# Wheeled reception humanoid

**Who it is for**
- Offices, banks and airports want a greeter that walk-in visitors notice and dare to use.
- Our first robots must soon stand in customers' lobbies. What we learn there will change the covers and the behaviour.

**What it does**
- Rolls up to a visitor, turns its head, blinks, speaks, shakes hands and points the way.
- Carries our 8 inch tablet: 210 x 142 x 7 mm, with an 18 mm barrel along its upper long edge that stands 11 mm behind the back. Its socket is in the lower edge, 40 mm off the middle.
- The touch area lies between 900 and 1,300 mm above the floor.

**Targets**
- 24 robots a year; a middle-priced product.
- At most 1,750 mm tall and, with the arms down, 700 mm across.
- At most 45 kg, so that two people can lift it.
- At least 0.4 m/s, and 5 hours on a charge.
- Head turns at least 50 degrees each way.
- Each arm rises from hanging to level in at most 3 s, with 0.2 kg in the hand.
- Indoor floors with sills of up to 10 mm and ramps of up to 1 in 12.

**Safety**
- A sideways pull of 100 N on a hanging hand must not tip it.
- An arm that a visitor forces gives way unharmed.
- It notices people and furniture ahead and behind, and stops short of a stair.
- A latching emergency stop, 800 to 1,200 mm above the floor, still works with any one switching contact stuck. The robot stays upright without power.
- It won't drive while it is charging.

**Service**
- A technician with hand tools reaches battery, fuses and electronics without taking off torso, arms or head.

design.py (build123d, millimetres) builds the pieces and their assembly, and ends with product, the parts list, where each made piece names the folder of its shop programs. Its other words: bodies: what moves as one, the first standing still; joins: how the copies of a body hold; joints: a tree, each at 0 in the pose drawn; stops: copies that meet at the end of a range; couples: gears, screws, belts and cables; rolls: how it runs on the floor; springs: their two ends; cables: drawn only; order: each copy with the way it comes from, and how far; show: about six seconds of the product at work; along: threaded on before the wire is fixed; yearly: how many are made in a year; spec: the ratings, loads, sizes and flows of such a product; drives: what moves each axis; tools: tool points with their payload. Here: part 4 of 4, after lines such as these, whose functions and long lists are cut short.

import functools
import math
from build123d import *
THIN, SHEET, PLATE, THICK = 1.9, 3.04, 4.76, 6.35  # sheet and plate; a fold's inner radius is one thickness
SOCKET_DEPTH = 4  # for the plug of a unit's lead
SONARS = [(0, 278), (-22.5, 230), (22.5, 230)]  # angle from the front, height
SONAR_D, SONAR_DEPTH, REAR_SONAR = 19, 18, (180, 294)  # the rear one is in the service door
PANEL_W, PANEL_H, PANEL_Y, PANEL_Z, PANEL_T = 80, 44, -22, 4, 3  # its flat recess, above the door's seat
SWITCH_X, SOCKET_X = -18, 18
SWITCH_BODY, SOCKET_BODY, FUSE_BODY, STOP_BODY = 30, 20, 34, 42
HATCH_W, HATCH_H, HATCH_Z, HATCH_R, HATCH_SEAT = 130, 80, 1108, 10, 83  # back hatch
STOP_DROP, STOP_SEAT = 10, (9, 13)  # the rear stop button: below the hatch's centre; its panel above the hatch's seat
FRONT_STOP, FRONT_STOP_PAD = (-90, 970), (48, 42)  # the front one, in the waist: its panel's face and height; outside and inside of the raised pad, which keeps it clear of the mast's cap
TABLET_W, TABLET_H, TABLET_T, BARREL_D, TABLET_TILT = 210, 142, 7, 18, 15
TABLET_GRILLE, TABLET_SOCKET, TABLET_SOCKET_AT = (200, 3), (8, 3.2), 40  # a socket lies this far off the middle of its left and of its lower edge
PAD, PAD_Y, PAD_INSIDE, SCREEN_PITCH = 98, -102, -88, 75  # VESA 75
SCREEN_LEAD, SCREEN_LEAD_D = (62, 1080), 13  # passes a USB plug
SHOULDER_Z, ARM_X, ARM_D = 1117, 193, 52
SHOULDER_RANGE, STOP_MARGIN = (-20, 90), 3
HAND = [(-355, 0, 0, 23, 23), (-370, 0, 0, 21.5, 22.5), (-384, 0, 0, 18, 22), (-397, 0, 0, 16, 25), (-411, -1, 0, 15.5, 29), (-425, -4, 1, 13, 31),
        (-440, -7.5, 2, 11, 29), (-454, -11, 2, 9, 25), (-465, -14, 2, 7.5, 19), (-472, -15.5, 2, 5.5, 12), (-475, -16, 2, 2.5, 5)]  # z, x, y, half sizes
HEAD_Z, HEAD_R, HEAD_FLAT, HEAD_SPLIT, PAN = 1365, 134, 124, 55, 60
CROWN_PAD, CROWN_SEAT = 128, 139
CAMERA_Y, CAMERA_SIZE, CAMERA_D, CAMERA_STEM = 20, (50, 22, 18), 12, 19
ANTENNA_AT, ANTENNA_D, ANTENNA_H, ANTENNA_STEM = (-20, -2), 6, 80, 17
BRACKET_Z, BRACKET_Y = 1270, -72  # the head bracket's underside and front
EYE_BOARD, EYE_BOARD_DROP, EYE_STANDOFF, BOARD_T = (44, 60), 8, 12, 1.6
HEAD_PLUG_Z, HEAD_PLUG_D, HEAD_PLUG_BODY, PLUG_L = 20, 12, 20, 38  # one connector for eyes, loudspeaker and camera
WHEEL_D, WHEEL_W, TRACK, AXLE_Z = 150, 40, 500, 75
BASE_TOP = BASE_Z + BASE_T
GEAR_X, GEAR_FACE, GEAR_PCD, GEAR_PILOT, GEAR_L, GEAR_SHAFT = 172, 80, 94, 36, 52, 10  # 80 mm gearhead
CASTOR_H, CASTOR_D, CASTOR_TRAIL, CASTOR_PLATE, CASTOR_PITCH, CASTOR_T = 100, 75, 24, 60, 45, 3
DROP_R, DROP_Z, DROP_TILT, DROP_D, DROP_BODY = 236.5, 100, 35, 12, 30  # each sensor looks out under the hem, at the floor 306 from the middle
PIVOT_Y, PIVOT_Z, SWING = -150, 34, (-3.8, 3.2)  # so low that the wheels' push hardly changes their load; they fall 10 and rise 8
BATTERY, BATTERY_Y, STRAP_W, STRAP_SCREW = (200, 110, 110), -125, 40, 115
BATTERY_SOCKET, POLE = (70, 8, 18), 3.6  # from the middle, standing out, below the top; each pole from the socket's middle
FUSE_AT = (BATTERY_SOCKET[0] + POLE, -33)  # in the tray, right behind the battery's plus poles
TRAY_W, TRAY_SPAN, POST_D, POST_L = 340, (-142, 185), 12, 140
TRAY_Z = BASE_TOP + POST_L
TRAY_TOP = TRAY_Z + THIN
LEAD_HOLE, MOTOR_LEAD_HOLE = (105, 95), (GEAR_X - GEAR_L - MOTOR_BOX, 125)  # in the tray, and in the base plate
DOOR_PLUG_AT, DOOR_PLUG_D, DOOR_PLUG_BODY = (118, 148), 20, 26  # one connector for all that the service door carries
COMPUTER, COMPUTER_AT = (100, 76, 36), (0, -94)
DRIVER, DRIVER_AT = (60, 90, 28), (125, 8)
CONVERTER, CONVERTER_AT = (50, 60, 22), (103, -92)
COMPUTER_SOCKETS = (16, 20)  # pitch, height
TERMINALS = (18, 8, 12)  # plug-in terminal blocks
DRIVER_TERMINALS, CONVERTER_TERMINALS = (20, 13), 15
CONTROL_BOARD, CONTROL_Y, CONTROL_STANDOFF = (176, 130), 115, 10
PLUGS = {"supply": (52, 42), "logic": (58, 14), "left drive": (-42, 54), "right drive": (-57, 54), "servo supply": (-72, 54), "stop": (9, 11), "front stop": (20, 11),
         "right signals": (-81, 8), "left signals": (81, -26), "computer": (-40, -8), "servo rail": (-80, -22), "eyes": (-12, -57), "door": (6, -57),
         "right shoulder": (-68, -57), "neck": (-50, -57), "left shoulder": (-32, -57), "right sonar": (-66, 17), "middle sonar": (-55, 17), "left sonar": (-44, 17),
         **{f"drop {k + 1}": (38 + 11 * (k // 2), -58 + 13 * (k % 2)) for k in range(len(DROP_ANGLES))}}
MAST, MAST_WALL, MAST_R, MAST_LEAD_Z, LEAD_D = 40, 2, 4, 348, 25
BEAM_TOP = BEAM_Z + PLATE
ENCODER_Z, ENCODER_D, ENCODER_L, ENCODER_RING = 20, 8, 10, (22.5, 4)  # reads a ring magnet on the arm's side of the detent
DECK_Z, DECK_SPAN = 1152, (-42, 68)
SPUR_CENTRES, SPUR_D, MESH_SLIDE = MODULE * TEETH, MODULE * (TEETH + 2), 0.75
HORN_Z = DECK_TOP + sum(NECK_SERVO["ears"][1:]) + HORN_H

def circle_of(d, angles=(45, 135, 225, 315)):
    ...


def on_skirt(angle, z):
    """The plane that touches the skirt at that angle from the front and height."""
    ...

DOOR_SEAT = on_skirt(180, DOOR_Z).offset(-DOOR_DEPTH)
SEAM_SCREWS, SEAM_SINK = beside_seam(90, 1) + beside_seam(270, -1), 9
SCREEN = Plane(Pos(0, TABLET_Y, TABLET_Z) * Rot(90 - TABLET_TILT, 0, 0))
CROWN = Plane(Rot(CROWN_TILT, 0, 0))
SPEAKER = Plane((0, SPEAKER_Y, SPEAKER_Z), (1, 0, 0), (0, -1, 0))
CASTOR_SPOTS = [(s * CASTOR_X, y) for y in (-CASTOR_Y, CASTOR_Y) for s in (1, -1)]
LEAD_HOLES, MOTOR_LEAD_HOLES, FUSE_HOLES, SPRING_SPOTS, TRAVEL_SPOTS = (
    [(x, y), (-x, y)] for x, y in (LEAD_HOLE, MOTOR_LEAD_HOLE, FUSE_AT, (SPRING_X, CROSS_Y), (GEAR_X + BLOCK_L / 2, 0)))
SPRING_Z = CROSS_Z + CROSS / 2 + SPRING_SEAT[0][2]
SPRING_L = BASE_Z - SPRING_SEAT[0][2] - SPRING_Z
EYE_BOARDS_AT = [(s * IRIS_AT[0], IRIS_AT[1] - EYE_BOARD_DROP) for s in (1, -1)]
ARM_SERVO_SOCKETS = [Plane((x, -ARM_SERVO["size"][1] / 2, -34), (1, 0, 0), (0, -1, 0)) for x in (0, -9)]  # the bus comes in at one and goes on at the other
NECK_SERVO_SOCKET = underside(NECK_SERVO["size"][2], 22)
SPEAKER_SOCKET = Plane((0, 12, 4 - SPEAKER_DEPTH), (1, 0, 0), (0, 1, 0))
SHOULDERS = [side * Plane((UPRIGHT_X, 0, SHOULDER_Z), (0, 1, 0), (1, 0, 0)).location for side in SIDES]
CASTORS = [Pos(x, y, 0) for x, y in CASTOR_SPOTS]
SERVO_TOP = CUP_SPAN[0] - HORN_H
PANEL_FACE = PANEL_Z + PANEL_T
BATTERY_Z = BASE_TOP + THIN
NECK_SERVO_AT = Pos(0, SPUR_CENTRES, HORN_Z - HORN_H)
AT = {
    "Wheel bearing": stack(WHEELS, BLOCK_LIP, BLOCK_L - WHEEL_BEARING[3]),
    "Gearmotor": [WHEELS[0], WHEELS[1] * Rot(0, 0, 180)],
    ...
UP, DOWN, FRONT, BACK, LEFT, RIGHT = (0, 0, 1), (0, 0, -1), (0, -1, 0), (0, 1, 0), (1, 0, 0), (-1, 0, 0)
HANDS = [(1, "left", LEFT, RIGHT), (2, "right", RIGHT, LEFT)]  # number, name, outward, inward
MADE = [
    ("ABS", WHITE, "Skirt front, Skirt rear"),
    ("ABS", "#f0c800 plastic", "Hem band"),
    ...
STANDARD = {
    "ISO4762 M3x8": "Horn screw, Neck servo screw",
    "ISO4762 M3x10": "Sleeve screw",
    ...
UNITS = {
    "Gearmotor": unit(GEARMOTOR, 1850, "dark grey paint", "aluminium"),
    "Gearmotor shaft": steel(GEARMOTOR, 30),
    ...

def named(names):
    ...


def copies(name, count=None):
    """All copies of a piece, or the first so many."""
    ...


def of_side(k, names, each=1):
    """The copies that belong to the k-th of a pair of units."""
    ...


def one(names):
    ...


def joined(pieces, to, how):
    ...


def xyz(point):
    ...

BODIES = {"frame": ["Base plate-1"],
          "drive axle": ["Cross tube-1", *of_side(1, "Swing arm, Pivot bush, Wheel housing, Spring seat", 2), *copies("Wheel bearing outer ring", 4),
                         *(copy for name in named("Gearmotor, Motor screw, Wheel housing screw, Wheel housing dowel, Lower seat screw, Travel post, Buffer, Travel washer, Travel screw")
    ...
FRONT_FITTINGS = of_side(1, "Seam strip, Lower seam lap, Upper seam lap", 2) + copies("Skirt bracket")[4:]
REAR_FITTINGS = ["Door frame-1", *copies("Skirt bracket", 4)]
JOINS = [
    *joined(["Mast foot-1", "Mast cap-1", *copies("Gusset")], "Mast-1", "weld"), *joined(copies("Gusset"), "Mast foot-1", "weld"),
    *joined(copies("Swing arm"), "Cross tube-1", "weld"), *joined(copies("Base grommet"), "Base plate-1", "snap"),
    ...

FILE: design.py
# Two springs of 100 N and the axle's own weight load the drive wheels with 200 N, about half of the robot's weight: 120 N on the lower stop and 270 on the upper.
# So they keep their grip at the foot of a 1:12 ramp and with a castor on a mat. From rest, the castors climb a 12 mm sill at a friction of 0.48 forward and 0.6
# backward, and the drive wheels at 0.65, or less if they roll up to it. The axle falls below its drawn place only where the floor does
JOINTS = [
    {"name": "axle springs", "type": "hinge", "on": "frame", "moves": "drive axle", "at": [0, PIVOT_Y, PIVOT_Z], "axis": LEFT, "range": SWING},
    {"name": "head pan", "type": "hinge", "on": "frame", "moves": "head", "at": [0, 0, DECK_Z], "axis": UP, "range": [-PAN, PAN]},
    {"name": "neck servo", "type": "hinge", "on": "frame", "moves": "neck servo horn", "at": [0, SPUR_CENTRES, HORN_Z], "axis": UP},
]
CASTOR_NAMES = [f"{end} {side} castor" for end in ("front", "rear") for side in ("left", "right")]
for k, (name, (x, y)) in enumerate(zip(CASTOR_NAMES, CASTOR_SPOTS), 1):
    BODIES |= {name: [f"Castor fork-{k}"], f"{name} wheel": [f"Castor wheel-{k}"]}
    JOINTS += [{"name": f"{name} swivel", "type": "hinge", "on": "frame", "moves": name, "at": [x, y, CASTOR_H], "axis": UP, "holds_by": "load"},
               {"name": f"{name} wheel", "type": "hinge", "on": name, "moves": f"{name} wheel", "at": [x, y + CASTOR_TRAIL, CASTOR_D / 2], "axis": LEFT}]

# The wheels' rated torque is the motor's 0.19 N m through 50:1 at 75 %, and their peak is at twice the current. The servos are rated at half of
# their stall torque, for gestures of a few seconds. With the power off the arms sink, and the motors brake the wheels through a resistor: the robot stops in about 0.1 m
# The controller reads each servo's angle before it moves it, and lets a blocked one go limp. In a handshake the servo yields to the visitor's hand
# Each shoulder's encoder gives the arm's own angle, so the controller sees a slip at once, and takes the servo's angle anew
# The hands grip nothing: their payload is a visitor's badge or leaflet bag. Whoever leans on a hand pushes the arm down
DRIVES = [{"joint": "head pan", "by": one("Neck servo, Neck servo output"), "rated": 1, "peak": 2, "speed": 60, "brake": False}]
TOOLS = []

for k, side, out, _ in HANDS:
    hand, eye = f"{side.title()} hand-1", f"{side.title()} eye socket-1"
    BODIES[f"{side} wheel"] = [*of_side(k, "Axle, Gearmotor shaft, Axle sleeve, Axle ring, Wheel key, Drive wheel, Wheel washer, Wheel screw with thread lock"), *of_side(k, "Wheel bearing inner ring", 2)]
    BODIES[f"{side} arm"] = [hand, *of_side(k, "Shoulder servo output, Detent cup, Shoulder shaft, Shoulder stop screw, Shoulder sleeve, Encoder magnet, Shoulder ring, Arm key, Arm hub, Shoulder cap, Arm tube, Tube screw"),
                             *of_side(k, "Upper arm, Forearm, Wrist pin, Arm washer, Arm screw with thread lock, Cap cover, Cover magnet"),
                             *of_side(k, "Shoulder bearing inner ring, Cap screw", 2), *of_side(k, "Ball plunger", 3), *of_side(k, "Horn screw", 4)]
    JOINS += [*joined(of_side(k, "Deck nut", 2), f"Servo stand-{k}", "press"),
              *(join for housing in ("Wheel housing", "Shoulder housing") for join in joined(of_side(k, f"{housing} dowel", 2), f"{housing}-{k}", "press")),
              *joined([*of_side(k, "Arm hub, Upper arm, Forearm, Wrist pin"), hand], f"Arm tube-{k}", "glue"), [f"Forearm-{k}", f"Upper arm-{k}", "glue"],
              [f"Cover magnet-{k}", f"Cap cover-{k}", "glue"], [f"Cover magnet-{k}", f"Arm screw with thread lock-{k}", "magnet"],
              [f"Pivot bush-{k}", f"Swing arm-{k}", "press"], [f"Buffer-{k}", f"Wheel housing-{k}", "glue"], [f"Buffer-{k + 2}", f"Travel washer-{k}", "glue"],
              [f"Encoder magnet-{k}", f"Shoulder sleeve-{k}", "glue"], [f"Eye lens-{k}", eye, "glue"], [f"Pupil-{k}", f"Eye lens-{k}", "glue"]]
    JOINTS += [{"name": f"{side} wheel", "type": "hinge", "on": "drive axle", "moves": f"{side} wheel", "at": [out[0] * TRACK / 2, 0, AXLE_Z], "axis": LEFT},
               {"name": f"{side} shoulder", "type": "hinge", "on": "frame", "moves": f"{side} arm", "at": [out[0] * ARM_X, 0, SHOULDER_Z], "axis": RIGHT, "range": SHOULDER_RANGE}]
    DRIVES += [{"joint": f"{side} wheel", "by": of_side(k, "Gearmotor, Gearmotor shaft"), "rated": 7, "peak": 14, "speed": 360, "brake": False},
               {"joint": f"{side} shoulder", "by": of_side(k, "Shoulder servo, Shoulder servo output"), "rated": 3, "peak": 5, "speed": 45, "brake": False}]
    TOOLS += [{"on": hand, "at": [out[0] * (ARM_X + HAND[5][1]), 0, SHOULDER_Z + HAND[5][0]], "payload_kg": 0.2}]


# Order of assembly

def put(pieces, way=UP, travel=150):
    return {"put": [pieces] if isinstance(pieces, str) else pieces, "from": xyz(way), "travel": travel}


def led(pieces, *moves):
    """Put in by several straight moves, each a way and a length, from its place outward."""
    return {"put": [pieces] if isinstance(pieces, str) else pieces, "path": [xyz(Vector(way) * length) for way, length in moves]}


def row(pieces, way=UP, travel=150):
    return [put(piece, way, travel) for piece in pieces]


def built(name, first, steps, way=UP, travel=300, moves=()):
    """A group that is built aside and then put in as one."""
    group = {"group": name, "steps": [{"put": [first] if isinstance(first, str) else first}, *steps]}
    return [group, led(f"@{name}", *moves) if moves else put(f"@{name}", way, travel)]


def rings(name, number):
    return [f"{name} inner ring-{number}", f"{name} outer ring-{number}"]


def axle_end(k, side, out, inward):
    """All that one swing arm carries: the wheel's drive from inside, the wheel from outside, the pivot's bush and the spring."""
    drive = [put(of_side(k, "Wheel housing dowel", 2), out), put(f"Axle-{k}", inward), put(rings("Wheel bearing", 2 * k - 1), out), put(f"Axle sleeve-{k}", out), put(rings("Wheel bearing", 2 * k), out),
             put(of_side(k, "Gearmotor, Gearmotor shaft"), inward), put(of_side(k, "Motor screw", 4), inward), put(f"Buffer-{k}")]
    return [put(f"Pivot bush-{k}", inward), put(f"Spring seat-{k}"), put(f"Lower seat screw-{k}", DOWN),
            *built(f"{side} wheel drive", f"Wheel housing-{k}", drive, moves=[(inward, 50), (BACK, 150)]), put(of_side(k, "Wheel housing screw", 4), out),
            put(f"Axle ring-{k}", out), put(f"Wheel key-{k}", (0, out[0], 0)), *row(of_side(k, "Drive wheel, Wheel washer, Wheel screw with thread lock"), out),
            put(f"Axle spring-{k}")]


def pivot(k, side, out, inward):
    return [put(f"Pivot screw-{k}", out), put(f"Pivot nut with thread lock-{k}", inward, 60)]


def travel_stop(k, side, *_):
    return [put(f"Travel post-{k}"), *built(f"{side} upper buffer", f"Travel washer-{k}", [put(f"Buffer-{k + 2}", DOWN)]), put(f"Travel screw-{k}")]


def drop_sensor(k, place):
    look = Plane(place).z_dir
    return built(f"drop sensor {k}", f"Drop sensor holder-{k}", [put(f"Drop sensor-{k}", look, 60), put(f"Drop sensor nut-{k}", -look, 40)], DOWN)


def shoulder_bearings(k, side, out, inward):
    return [*built(f"{side} shoulder shaft", f"Shoulder shaft-{k}", [put(f"Shoulder stop screw-{k}", out)], moves=[(inward, 95), (UP, 100)]),
            put(rings("Shoulder bearing", 2 * k - 1), out), *built(f"{side} shoulder sleeve", f"Shoulder sleeve-{k}", [put(f"Encoder magnet-{k}", out)], out),
            put(rings("Shoulder bearing", 2 * k), out),
            *built(f"{side} shoulder housing", f"Shoulder housing-{k}", [put(of_side(k, "Shoulder housing dowel", 2), inward)], out), put(f"Shoulder ring-{k}", out),
            led(of_side(k, "Shoulder housing screw with thread lock", 4), (inward, 40), (UP, 120)), put(f"Arm key-{k}", (0, out[0], 0)), put(f"Shoulder encoder-{k}", (0, inward[0], 0))]


def shoulder_drive(k, side, out, inward):
    steps = [led(of_side(k, "Deck nut", 2), (DOWN, 8), (inward, 60)), put(of_side(k, "Shoulder servo, Shoulder servo output"), out), put(f"Detent cup-{k}", out), put(of_side(k, "Horn screw", 4), out)]
    plungers = zip(of_side(k, "Ball plunger", 3), AT["Ball plunger"][3 * k - 3:])
    return [*built(f"{side} shoulder drive", f"Servo stand-{k}", steps, moves=[(inward, 11.4), (UP, 150)]), put(of_side(k, "Stand screw", 2)),
            led(of_side(k, "Servo screw", 4), (inward, 40), (UP, 150)), *(put(plunger, Plane(place).z_dir, 16) for plunger, place in plungers)]


def arm(k, side, out, inward):
    steps = [put(f"Shoulder cap-{k}", out), put(of_side(k, "Cap screw", 2), out), put(f"Arm tube-{k}", DOWN), put(f"Tube screw-{k}", inward),
             *row([*of_side(k, "Upper arm, Forearm"), f"{side.title()} hand-1"], DOWN, 450), put(f"Wrist pin-{k}", inward)]
    return [*built(f"{side} arm", f"Arm hub-{k}", steps, out), *row(of_side(k, "Arm washer, Arm screw with thread lock"), out),
            *built(f"{side} cap cover", f"Cap cover-{k}", [put(f"Cover magnet-{k}", inward)], out)]


DOOR_OUT = DOOR_SEAT.z_dir
CASTOR_PARTS = "Castor plate, Castor fork, Castor wheel"

BASE_STEPS = [
    {"put": ["Base plate-1"]},
    put(copies("Base grommet")), put(copies("Mast bolt"), DOWN), put(copies("Levelling nut")), put(copies("Spring seat")[2:], DOWN), put(copies("Upper seat screw")),
    put(copies("Tray post")), put(copies("Lower post screw"), DOWN),
    *(step for k, place in enumerate(AT["Drop sensor"], 1) for step in drop_sensor(k, place)), put(copies("Holder screw"), DOWN),
    put(copies("Pivot bracket", 2), DOWN), put(copies("Pivot bracket washer"), DOWN), put(copies("Pivot bracket bolt"), DOWN), put(copies("Pivot bracket nut")),
    *built("drive axle", "Cross tube-1", [put("Swing arm-1", LEFT), put("Swing arm-2", RIGHT), *(step for hand in HANDS for step in axle_end(*hand))], DOWN),
    *(step for stage in (pivot, travel_stop) for hand in HANDS for step in stage(*hand)),
    put(copies("Castor spacer"), DOWN), *(put(of_side(k + 1, CASTOR_PARTS), DOWN) for k in range(len(CASTORS))), put(copies("Castor bolt"), DOWN), put(copies("Castor nut")),
    *built("mast", "Mast foot-1", [put("Mast-1"), put(copies("Gusset"), UP, 1000), put("Mast cap-1"), put("Mast grommet-1", BACK), put("Mast grommet-2", FRONT)]),
    put(copies("Mast nut"), UP, 1000),
    *row(one("Battery tray, Battery")), *built("strap", "Battery strap-1", [put("Battery pad-1", DOWN)]), put(copies("Strap bolt")),
    *built("electronics", "Electronics tray-1", [put(copies("Tray nut") + copies("Control standoff"), DOWN), put(["Control board-1", *copies("Tray grommet")]), put(copies("Control screw")),
                                                 put([*one("Computer, Servo converter, Logic converter, Door connector, Main fuse, Charge fuse"), *copies("Wheel driver")]), put(copies("Unit screw")),
                                                 put(["Door connector nut-1", *copies("Fuse nut")], DOWN)], UP, 900),
    put(copies("Post screw")),
]

# The skirt goes on last, and the mast is levelled on its nuts until the hip stands true in the front half. The rear half comes off with the seam
# screws and the door's connector, and the front half with two more screws and the sensors' plugs: that opens battery, fuses, boards and drives
SKIRT_STEPS = [
    *built("skirt front", "Skirt front-1", [put(FRONT_FITTINGS, BACK, 400), put("Hem band-1", FRONT, 400), *(put(insert, plane.z_dir) for insert, plane in zip(copies("Seam insert"), SEAM_SCREWS)),
                                            *(put(sensor, on_skirt(*spot).z_dir) for sensor, spot in zip(copies("Ultrasonic sensor"), SONARS))], FRONT, 400),
    put(copies("Skirt screw"), UP, 20),
    *built("skirt rear", "Skirt rear-1", [put(REAR_FITTINGS, FRONT, 400), put("Hem band-2", BACK, 400), put(copies("Door insert"), DOOR_OUT)], BACK, 400),
    *(put(screw, plane.z_dir) for screw, plane in zip(copies("Seam screw"), SEAM_SCREWS)),
    *built("service door", "Service door-1", [put(one("Main switch, Charge socket"), DOOR_OUT), put(one("Switch nut, Socket nut"), -DOOR_OUT),
                                              put("Ultrasonic sensor-4", on_skirt(*REAR_SONAR).z_dir)], BACK),
    put(copies("Door screw"), DOOR_OUT),
]

TORSO_STEPS = [
    *built("waist", "Waist-1", [put("Emergency stop button-2", FRONT), led("Stop button nut-2", (BACK, 50), (DOWN, 150)), put("Hip-1", DOWN), put(copies("Waist insert")), put(copies("Lug insert"), BACK)], UP, 450),
    *built("beam", "Shoulder beam-1", [put(copies("Beam nut"), DOWN), put("Beam grommet-1")]), put(copies("Beam screw with thread lock") + copies("Waist screw")),
    *(step for stage in (shoulder_bearings, shoulder_drive) for hand in HANDS for step in stage(*hand)),
    *built("neck", "Neck deck-1", [put("Neck shaft-1"), put(rings("Neck bearing", 1), DOWN), *row(one("Neck spacer, Neck outer spacer"), DOWN), put(rings("Neck bearing", 2), DOWN),
                                   put("Neck circlip-1", DOWN), *built("neck housing", "Neck housing-1", [put(copies("Neck housing dowel"))], DOWN), put(copies("Neck housing screw")),
                                   *built("neck gear", "Neck gear-1", [put("Neck stop screw-1", DOWN)]), put("Set screw-1", BACK),
                                   put(one("Neck servo, Neck servo output")), put("Servo gear-1"), put(of_side(3, "Horn screw", 4)),
                                   put(copies("Neck servo washer"), DOWN), put(copies("Neck servo screw"), DOWN)]),
    put(copies("Deck screw")), *built("collar", "Collar-1", [put(copies("Collar magnet", 2), DOWN)]),
    *built("chest", "Chest front-1", [put(copies("Chest insert"), BACK), *built("screen mount", "Screen mount-1", [put(copies("Screen insert"), BACK)], FRONT),
                                      put(copies("Screen screw"), BACK), put(one("Tablet, Tablet display"), SCREEN.z_dir)], FRONT),
    *built("back", "Chest back-1", [put(copies("Hatch insert"), BACK)], BACK), put(copies("Chest screw") + copies("Lug screw"), BACK),
    *built("hatch", "Back hatch-1", [put("Emergency stop button-1", BACK), put("Stop button nut-1", FRONT)], BACK), put(copies("Hatch screw"), BACK),
    *(step for hand in HANDS for step in arm(*hand)),
]

HEAD_STEPS = [
    *built("head", "Face shell-1", [
        put(copies("Face insert") + copies("Head insert"), BACK, 250),
        *(step for k, side, *_ in HANDS for step in built(f"{side} eye", f"{side.title()} eye socket-1", [put(f"Eye lens-{k}", BACK), put(f"Pupil-{k}", FRONT)], BACK)),
        *built("mouth", "Mouth-1", [put(copies("Speaker insert"), BACK), put("Loudspeaker-1", BACK), put(copies("Speaker screw"), BACK)], BACK),
        put("Ear cover-1", LEFT), put("Ear cover-2", RIGHT),
        *built("crown", "Crown-1", [put(one("Camera, Antenna")), put(one("Camera nut, Antenna nut"), DOWN)], CROWN.z_dir),
        *built("head bracket", "Head bracket-1", [put(copies("Eye standoff"), BACK), put(copies("Bracket nut"), UP, 200), put("Head hub-1", UP, 200), put(copies("Head hub screw"), DOWN),
                                                  put("Head connector-1", BACK), put("Head connector nut-1", FRONT), put(copies("Eye board"), FRONT), put(copies("Eye board screw"), FRONT)], BACK),
        put(copies("Face screw"), BACK), put("Neck sleeve-1", DOWN), put(copies("Sleeve screw"), DOWN)]),
    put(["Set screw-2", "Set screw-3"], BACK), put("Head back-1", BACK), put(copies("Head screw"), BACK),
]


# Harness

def lead(d, corners, moving=(), finish="black rubber", carrier="head"):
    """A cable along straight runs with bends of 3.6 diameters; the corners under moving go with the carrier."""
    points = [Vector(p) for p in (*corners, *moving)]
    ways = [(b - a).normalized() for a, b in zip(points, points[1:])]
    body = lambda k: "frame" if k < len(corners) else carrier
    through = [[body(0), xyz(points[0]), xyz(ways[0])]]
    for k, (before, after) in enumerate(zip(ways, ways[1:]), 1):
        setback = 3.6 * d * math.tan(math.radians(before.get_angle(after)) / 2)
        through += [[body(k), xyz(points[k] + way * reach), xyz(way)] for way, reach in ([(before, -setback), (after, setback)] if setback > 0.5 else [(after, 0)])]
    return {"d": d, "finish": finish, "through": through + [[body(len(points) - 1), xyz(points[-1]), xyz(ways[-1])]]}


def plug(name, z, aside=0):
    """From a socket of the control board straight up to a height."""
    x, y = PLUGS[name]
    return [(x + aside, y + CONTROL_Y, TRAY_Z + CONTROL_STANDOFF + BOARD_T), (x + aside, y + CONTROL_Y, z)]


def computer_socket(k, z):
    """From a socket of the computer forward for the length of a USB plug and its bend, and up to a height."""
    x, y, height = (k - 2.5) * COMPUTER_SOCKETS[0], COMPUTER_AT[1] - COMPUTER[1] / 2, TRAY_TOP + COMPUTER_SOCKETS[1]
    return [(x, y + 3, height), (x, y - 50, height), (x, y - 50, z)]


def converter_terminal(side, end, z):
    x, y = side * (CONVERTER_AT[0] - (CONVERTER[0] + TERMINALS[1]) / 2), CONVERTER_AT[1] + end * CONVERTER_TERMINALS
    return [(x, y, TRAY_TOP + TERMINALS[2]), (x, y, z)]


def driver_terminal(side, k, run, z):
    """k: -1 the motor's terminals, 0 the signals', 1 the supply's."""
    x, y = side * (DRIVER_AT[0] + k * DRIVER_TERMINALS[0]), DRIVER_AT[1] + DRIVER[1] / 2 + (TERMINALS[1] if k else 3)
    height = TRAY_TOP + DRIVER_TERMINALS[1] + (0 if k else 3)
    return [(x, y, height), (x, y + run, height), (x, y + run, z)]


def behind_door(x, body, run, y=0):
    return [DOOR_SEAT.from_local_coords((x, PANEL_Y + y, PANEL_FACE - body - depth)) for depth in (0, run)]


def door_plug(k, z):
    """From a pole of the door's connector to a height: up from its plug, or down from its socket."""
    x, y, _ = Vector(DOOR_PLUG_AT) + Vector(circle_of(11, [60 * k])[0])
    return [(x, y, TRAY_TOP + (PLUG_L if z > TRAY_TOP else -DOOR_PLUG_BODY)), (x, y, z)]


def door_lead(d, run, k, z, finish="black rubber"):
    return lead(d, [*run, (run[1].X, run[1].Y, z), *door_plug(k, z)[::-1]], finish=finish)


def round_tray(d, k, x, name, aside=0, finish="black rubber"):
    """From the socket of the door's connector round the back of the tray to the control board."""
    low, high = TRAY_Z - DOOR_PLUG_BODY - 32, TRAY_Z + 55
    return lead(d, [*door_plug(k, low), (x, BEHIND_TRAY, low), (x, BEHIND_TRAY, high), *plug(name, high, aside)[::-1]], finish=finish)


def battery_socket(x, y):
    """From a pole of the battery backward under the tray."""
    return [(x, BATTERY_Y + BATTERY[1] / 2 + BATTERY_SOCKET[1], UNDER_TRAY), (x, y, UNDER_TRAY)]


def fused(d, side, k, y):
    """From a plus pole of the battery up into its fuse, and from there back to a pole of the door's connector."""
    x, end = side * FUSE_AT[0], TRAY_TOP - FUSE_BODY
    inlet, outlet = (FUSE_AT[1] + way * 2.5 for way in (-1, 1))
    return [lead(d, [*battery_socket(x, inlet), (x, inlet, end)], finish=RED),
            lead(d, [(x, outlet, end), (x, outlet, UNDER_TRAY), (x, y, UNDER_TRAY), *door_plug(k, UNDER_TRAY)[::-1]], finish=RED)]


def from_board(name, x, y, top):
    """From the control board into the back of the mast, and up inside it at x, y."""
    z = MAST_LEAD_Z + y
    return [*plug(name, z), (x, MAST / 2 + 18, z), (x, y, z), (x, y, top)]


def from_computer(k, x, y, top):
    """From the computer over its fan into the front of the mast, and up inside it at x, y."""
    z = MAST_LEAD_Z - y
    return [*computer_socket(k, z), (x, -MAST / 2 - 18, z), (x, y, z), (x, y, top)]


def in_head(x, y, *corners):
    return [(x, y, HEAD_Z + corners[0]), *((u, v, HEAD_Z + w) for u, v, w in corners[1:])]


def to_head_plug(x, y):
    z = HEAD_PLUG_Z + y
    return in_head(x, y, z, (x, BRACKET_Y + SHEET + PLUG_L, z))


def pigtail(x, z, *corners):
    """From the back of the head's connector to a unit in the head."""
    y = BRACKET_Y + SHEET - HEAD_PLUG_BODY
    return lead(2, [], [(u, v, HEAD_Z + w) for u, v, w in ((x, y, HEAD_PLUG_Z + z), (x, y - 12, HEAD_PLUG_Z + z), *corners)])


def behind_sonar(spot):
    return [on_skirt(*spot).from_local_coords((0, 0, -depth)) for depth in (SONAR_DEPTH - SOCKET_DEPTH + 0.1, 45)]


def sonar_lead(spot, name, z):
    """Up the inside of the skirt and over the tray to the control board."""
    return lead(3, [*behind_sonar(spot), (PLUGS[name][0], -200, z), *plug(name, z)[::-1]])


def drop_lead(k, place, z):
    """Through the base plate, up the inside of the skirt and over the tray to the control board; from the right side it goes round behind the mast."""
    socket, bend = (Plane(place).from_local_coords((0, 0, -depth)) for depth in (DROP_BODY - SOCKET_DEPTH, DROP_BODY + 10))
    return lead(3, [socket, bend, (bend.X, bend.Y, z), *([(-MAST, MAST, z)] if bend.X < -MAST and bend.Y < 0 else []), *plug(f"drop {k}", z)[::-1]])


UNDER_TRAY, BEHIND_TRAY = BATTERY_Z + BATTERY[2] - BATTERY_SOCKET[2], TRAY_SPAN[1] + 16
CORE, RING, UNDER_NECK, BRANCH_Z = 2.6, 7.8, BEAM_TOP + 20, BEAM_TOP + 22  # the head's cables lie in the mast's core, the others round them
EYE_PLUG_Y = BRACKET_Y + SHEET - EYE_STANDOFF - BOARD_T - 2
STOP_END = (0, HATCH_SEAT + STOP_SEAT[1] - STOP_BODY + SOCKET_DEPTH, HATCH_Z - STOP_DROP)
NECK_LEAD = (NECK_SERVO_AT * NECK_SERVO_SOCKET.offset(-SOCKET_DEPTH).location).position
SERVO_LEAD, BUS_LEAD = ((SHOULDERS[0] * Pos(0, 0, SERVO_TOP) * plane.offset(-SOCKET_DEPTH).location).position for plane in ARM_SERVO_SOCKETS)
ENCODER_LEAD = (AT["Shoulder encoder"][0] * Pos(0, 0, ENCODER_L - SOCKET_DEPTH)).position
SPEAKER_LEAD = (SPEAKER.location * SPEAKER_SOCKET.offset(-SOCKET_DEPTH).location).position

# Rails
#   24 V, 20 A: battery plus - 35 mm of lead - main fuse - door connector - main switch - door connector - control board, and a black lead back to the battery's minus
#   29 V, 5 A: charge socket - door connector - charge fuse - 35 mm of lead - the battery's protection board, and a black lead back. The charger's plug bridges the socket's other two poles, and the controller then won't drive
#   24 V motor rail, 19 A at the peak: behind two 30 A relays in series, each with its coil through its own contact of both emergency stop buttons. A third, of 6 A, drops with the second:
#     pulled in, it charges the rail through 10 ohm before the second closes; at rest it breaks that way and lays the rail on a 5.6 ohm brake resistor. So the stop cuts
#     the rail with any one of them welded, and brakes it unless the third stays pulled in. Fused to each wheel driver (10 A) and to the servo converter (5 A)
#   7.4 V, 15 A: servo converter - control board - a fuse each - two shoulder servos with their encoders (5 A each at stall, fused 5 A) and the neck servo (2.5 A, fused 3 A)
#   5 V, 10 A: logic converter (fused 3 A at 24 V) - computer, and over USB the tablet and the camera. It stays on when the stop button is pressed
#   5 V, 1 A: the control board's own regulator - its controller, four ultrasonic sensors, eight drop sensors and both eye boards
# Drives and inputs
#   wheel motors and their encoders: a driver each, by one cable through the tray and the base plate; speed, direction, pulses, motor current and the stop button's enable by a
#     cable to the control board. Against a foot the current rises long before a tyre slips at 4 to 5 N m: the controller halts at 1.7 N m a wheel, a push of 45 N, and
#     allows more only at a creep on the sills and ramps of its map. It also halts when a wheel falls behind its speed
#     At a standstill it caps the wheels' hold at 2.3 N m each, so that a push of 60 N rolls the robot away
#   shoulder and neck servos: the control board's serial bus, which reads back angle, current and temperature, by a cable each up the mast; it goes on from each shoulder servo
#     to that arm's encoder. No axis has a holding brake
#   emergency stop buttons, in series: the relays' coils, the drivers' enable and two sense inputs, up the mast. The controller reads the rail behind each large relay, and so finds a welded one at every stop and start
#   ultrasonic sensors, fired in turn, and drop sensors: a line each to the control board, over the tray; the rear ultrasonic sensor's through the door connector
#     Forward the warning is about 85 mm. The controller holds the speed to 0.4 m/s, and so stops in 55 mm at
#     1.7 m/s2, which needs a friction of 0.35 and keeps all castors down. Backward the warning is 69 mm, and the speed is held to 0.2 m/s
#     It turns only with both arms hanging
#   eye boards (two switched groups of lamps), camera with microphones (USB) and loudspeaker (the computer's amplifier): up the mast and through the neck shaft to the
#     head connector, whose plug passes that bore; antenna: the computer, the same way, with a plug of its own
#   the computer's fan is part of it, and the computer talks to the control board by a USB serial lead
# Past the battery's leads, each cable holds all cores of its unit. Small plugs, cable ties and the slack for taking off a cover aren't drawn
RED, MINUS_X = "#c81e1e plastic", BATTERY_SOCKET[0] - POLE
CABLES = [
    *fused(3.5, 1, 5, 70),
    door_lead(3.5, behind_door(SWITCH_X, SWITCH_BODY, 20, -3), 5, 344, RED),
    door_lead(3.5, behind_door(SWITCH_X, SWITCH_BODY, 32, 3), 1, 350, RED),
    round_tray(3.5, 1, 104, "supply", -POLE, RED),
    lead(3.5, [*battery_socket(MINUS_X, BEHIND_TRAY), (MINUS_X, BEHIND_TRAY, 326), *plug("supply", 326, POLE)[::-1]]),
    *fused(2.5, -1, 4, 112),
    door_lead(2.5, behind_door(SOCKET_X, SOCKET_BODY, 26, -3), 4, 356, RED),
    door_lead(3.5, behind_door(SOCKET_X, SOCKET_BODY, 40, 3), 3, 362),
    lead(2.5, [*battery_socket(-MINUS_X, 100), *door_plug(3, UNDER_TRAY)[::-1]]),
    door_lead(3, behind_sonar(REAR_SONAR), 2, 338),
    round_tray(3, 2, 94, "door"),
    lead(4, [*plug("logic", 330), *converter_terminal(1, 1, 330)[::-1]]),
    lead(4, [*converter_terminal(1, -1, 334), *computer_socket(5, 334)[::-1]]),
    lead(4, [*plug("servo supply", 340), *converter_terminal(-1, -1, 340)[::-1]]),
    lead(5, [*converter_terminal(-1, 1, 330), *plug("servo rail", 330)[::-1]]),
    lead(3, [*computer_socket(0, 332), *plug("computer", 332)[::-1]]),
    *(sonar_lead(spot, name, z) for spot, name, z in zip(SONARS, named("middle sonar, right sonar, left sonar"), (366, 370, 370))),
    *(drop_lead(k, place, 372 + 4 * k) for k, place in enumerate(AT["Drop sensor"], 1)),
    lead(3.5, [*from_board("neck", 2.5, RING - 0.5, BRANCH_Z), (NECK_LEAD.X, NECK_LEAD.Y, BRANCH_Z), NECK_LEAD]),
    lead(3.5, [*from_board("stop", -2.5, RING - 0.5, STOP_END[2]), STOP_END]),
    lead(3, [*from_board("front stop", 6, -5, BEAM_TOP + 15), (0, -60, BEAM_TOP + 15), *((0, y, FRONT_STOP[1] + rise) for y, rise in ((-60, 60), (-30, 30), (-30, 0))),
             (0, FRONT_STOP[0] + STOP_BODY - SOCKET_DEPTH, FRONT_STOP[1])]),
    lead(3, [*from_computer(1, 0, -RING, SCREEN_LEAD[1]), *((SCREEN_LEAD[0], y, SCREEN_LEAD[1]) for y in (-62, PAD_Y - 14)),
             *(SCREEN.from_local_coords((x, -TABLET_H / 2 - drop, z)) for x, drop, z in
               ((SCREEN_LEAD[0] + 4, 12, -12), (TABLET_SOCKET_AT, 12, TABLET_T / 2), (TABLET_SOCKET_AT, -SOCKET_DEPTH, TABLET_T / 2)))]),
    lead(3.5, from_computer(2, -CORE, -CORE, UNDER_NECK), to_head_plug(-CORE, -CORE)),
    lead(3, from_computer(4, CORE, CORE, UNDER_NECK), to_head_plug(CORE, CORE)),
    lead(3, from_board("eyes", -CORE, CORE, UNDER_NECK), to_head_plug(-CORE, CORE)),
    lead(2, from_computer(3, CORE, -CORE, UNDER_NECK), in_head(CORE, -CORE, -20, (*ANTENNA_AT, 30), (*ANTENNA_AT, CROWN_SEAT - ANTENNA_STEM))),
    pigtail(0, 3, (0, -100, 55), (0, BRACKET_Y, 85), (0, CAMERA_Y, 85), (0, CAMERA_Y, CROWN_SEAT - CAMERA_STEM + SOCKET_DEPTH)),
    *(pigtail(x, -3, (x, -100, 0), (x, SPEAKER_LEAD.Y, -16), SPEAKER_LEAD + (x, 0, 0)) for x in (-1.5, 1.5)),
]
for _, side, (s, *_), _ in HANDS:
    (motor_x, motor_y), (eye_x, eye_z) = MOTOR_LEAD_HOLE, EYE_BOARDS_AT[0]
    eye_z -= EYE_BOARD[1] / 2
    CABLES += [
        lead(5, [*plug(f"{side} drive", 350 + 4 * s), *driver_terminal(s, 1, 26, 350 + 4 * s)[::-1]]),
        lead(3.5, [*plug(f"{side} signals", 324), *driver_terminal(s, 0, 20, 324)[::-1]]),
        lead(6, [*driver_terminal(s, -1, 36, TRAY_Z - 25), *((s * motor_x, motor_y, z) for z in (BASE_TOP + 40, AXLE_Z))], [(s * motor_x, GEAR_FACE / 2 + 5, AXLE_Z)], carrier="drive axle"),
        lead(3.5, [*from_board(f"{side} shoulder", s * RING, 0, BRANCH_Z), *((s * SERVO_LEAD.X, 0, z) for z in (BRANCH_Z, SERVO_LEAD.Z))]),
        lead(2.5, [(s * x, s * y, z) for x, y, z in (ENCODER_LEAD, ENCODER_LEAD + (0, -21, 0), *((BUS_LEAD.X, y, BUS_LEAD.Z - 18) for y in (-60, BUS_LEAD.Y)), BUS_LEAD)]),
        pigtail(s * 3, 0, (s * 16, -92, -14), (s * 28, EYE_PLUG_Y, eye_z - 12), (s * eye_x, EYE_PLUG_Y, eye_z - 12), (s * eye_x, EYE_PLUG_Y, eye_z)),
    ]

product = {
    "name": "Wheeled reception humanoid robot",
    "yearly": 24,
    "pieces": {**{name: {"folder": name.lower().replace(" ", "_"), "material": material, "finish": finish} for material, finish, names in MADE for name in named(names)},
               **{name: {"bought": size} for size, names in STANDARD.items() for name in named(names)}, **UNITS},
    "bodies": BODIES,
    "joins": JOINS,
    "joints": JOINTS,
    "stops": [{"joint": "axle springs", "at": end, "between": [buffer, "Base plate-1"]} for end, buffer in zip(SWING, ("Buffer-3", "Buffer-1"))],
    "couples": [{"follows": "neck servo", "drive": "head pan", "ratio": -1, "between": ["Servo gear-1", "Neck gear-1"]}],
    "springs": [{"copy": copy, "from": ["drive axle", [*at, SPRING_Z]], "to": ["frame", [*at, SPRING_Z + SPRING_L]]} for copy, at in zip(copies("Axle spring"), SPRING_SPOTS)],
    "rolls": {"along": FRONT, "wheels": [["left wheel", "Drive wheel-1"], ["right wheel", "Drive wheel-2"], *([f"{name} wheel", f"Castor wheel-{k}"] for k, name in enumerate(CASTOR_NAMES, 1))]},
    "drives": DRIVES,
    "tools": TOOLS,
    "cables": CABLES,
    "order": BASE_STEPS + TORSO_STEPS + HEAD_STEPS + SKIRT_STEPS,
    "show": [{"move": {"roll": 400, "head pan": -45}, "seconds": 1.4}, {"light": True, "seconds": 0.3}, {"move": {"head pan": 0, "right shoulder": 60}, "seconds": 1.3},
             {"move": {"right shoulder": 48}, "seconds": 0.3}, {"move": {"right shoulder": 60}, "seconds": 0.3},
             {"move": {"right shoulder": 0, "left shoulder": 75, "head pan": 50}, "seconds": 1.7}, {"move": {"left shoulder": 20, "head pan": 0}, "seconds": 1.2}],
    "spec": {"grams": 35000, "volts": 24, "watts": 55, "run_hours": 5, "loads": [{"on": TOOLS[0]["on"], "newtons": 100, "way": LEFT, "at": TOOLS[0]["at"]}]},
}
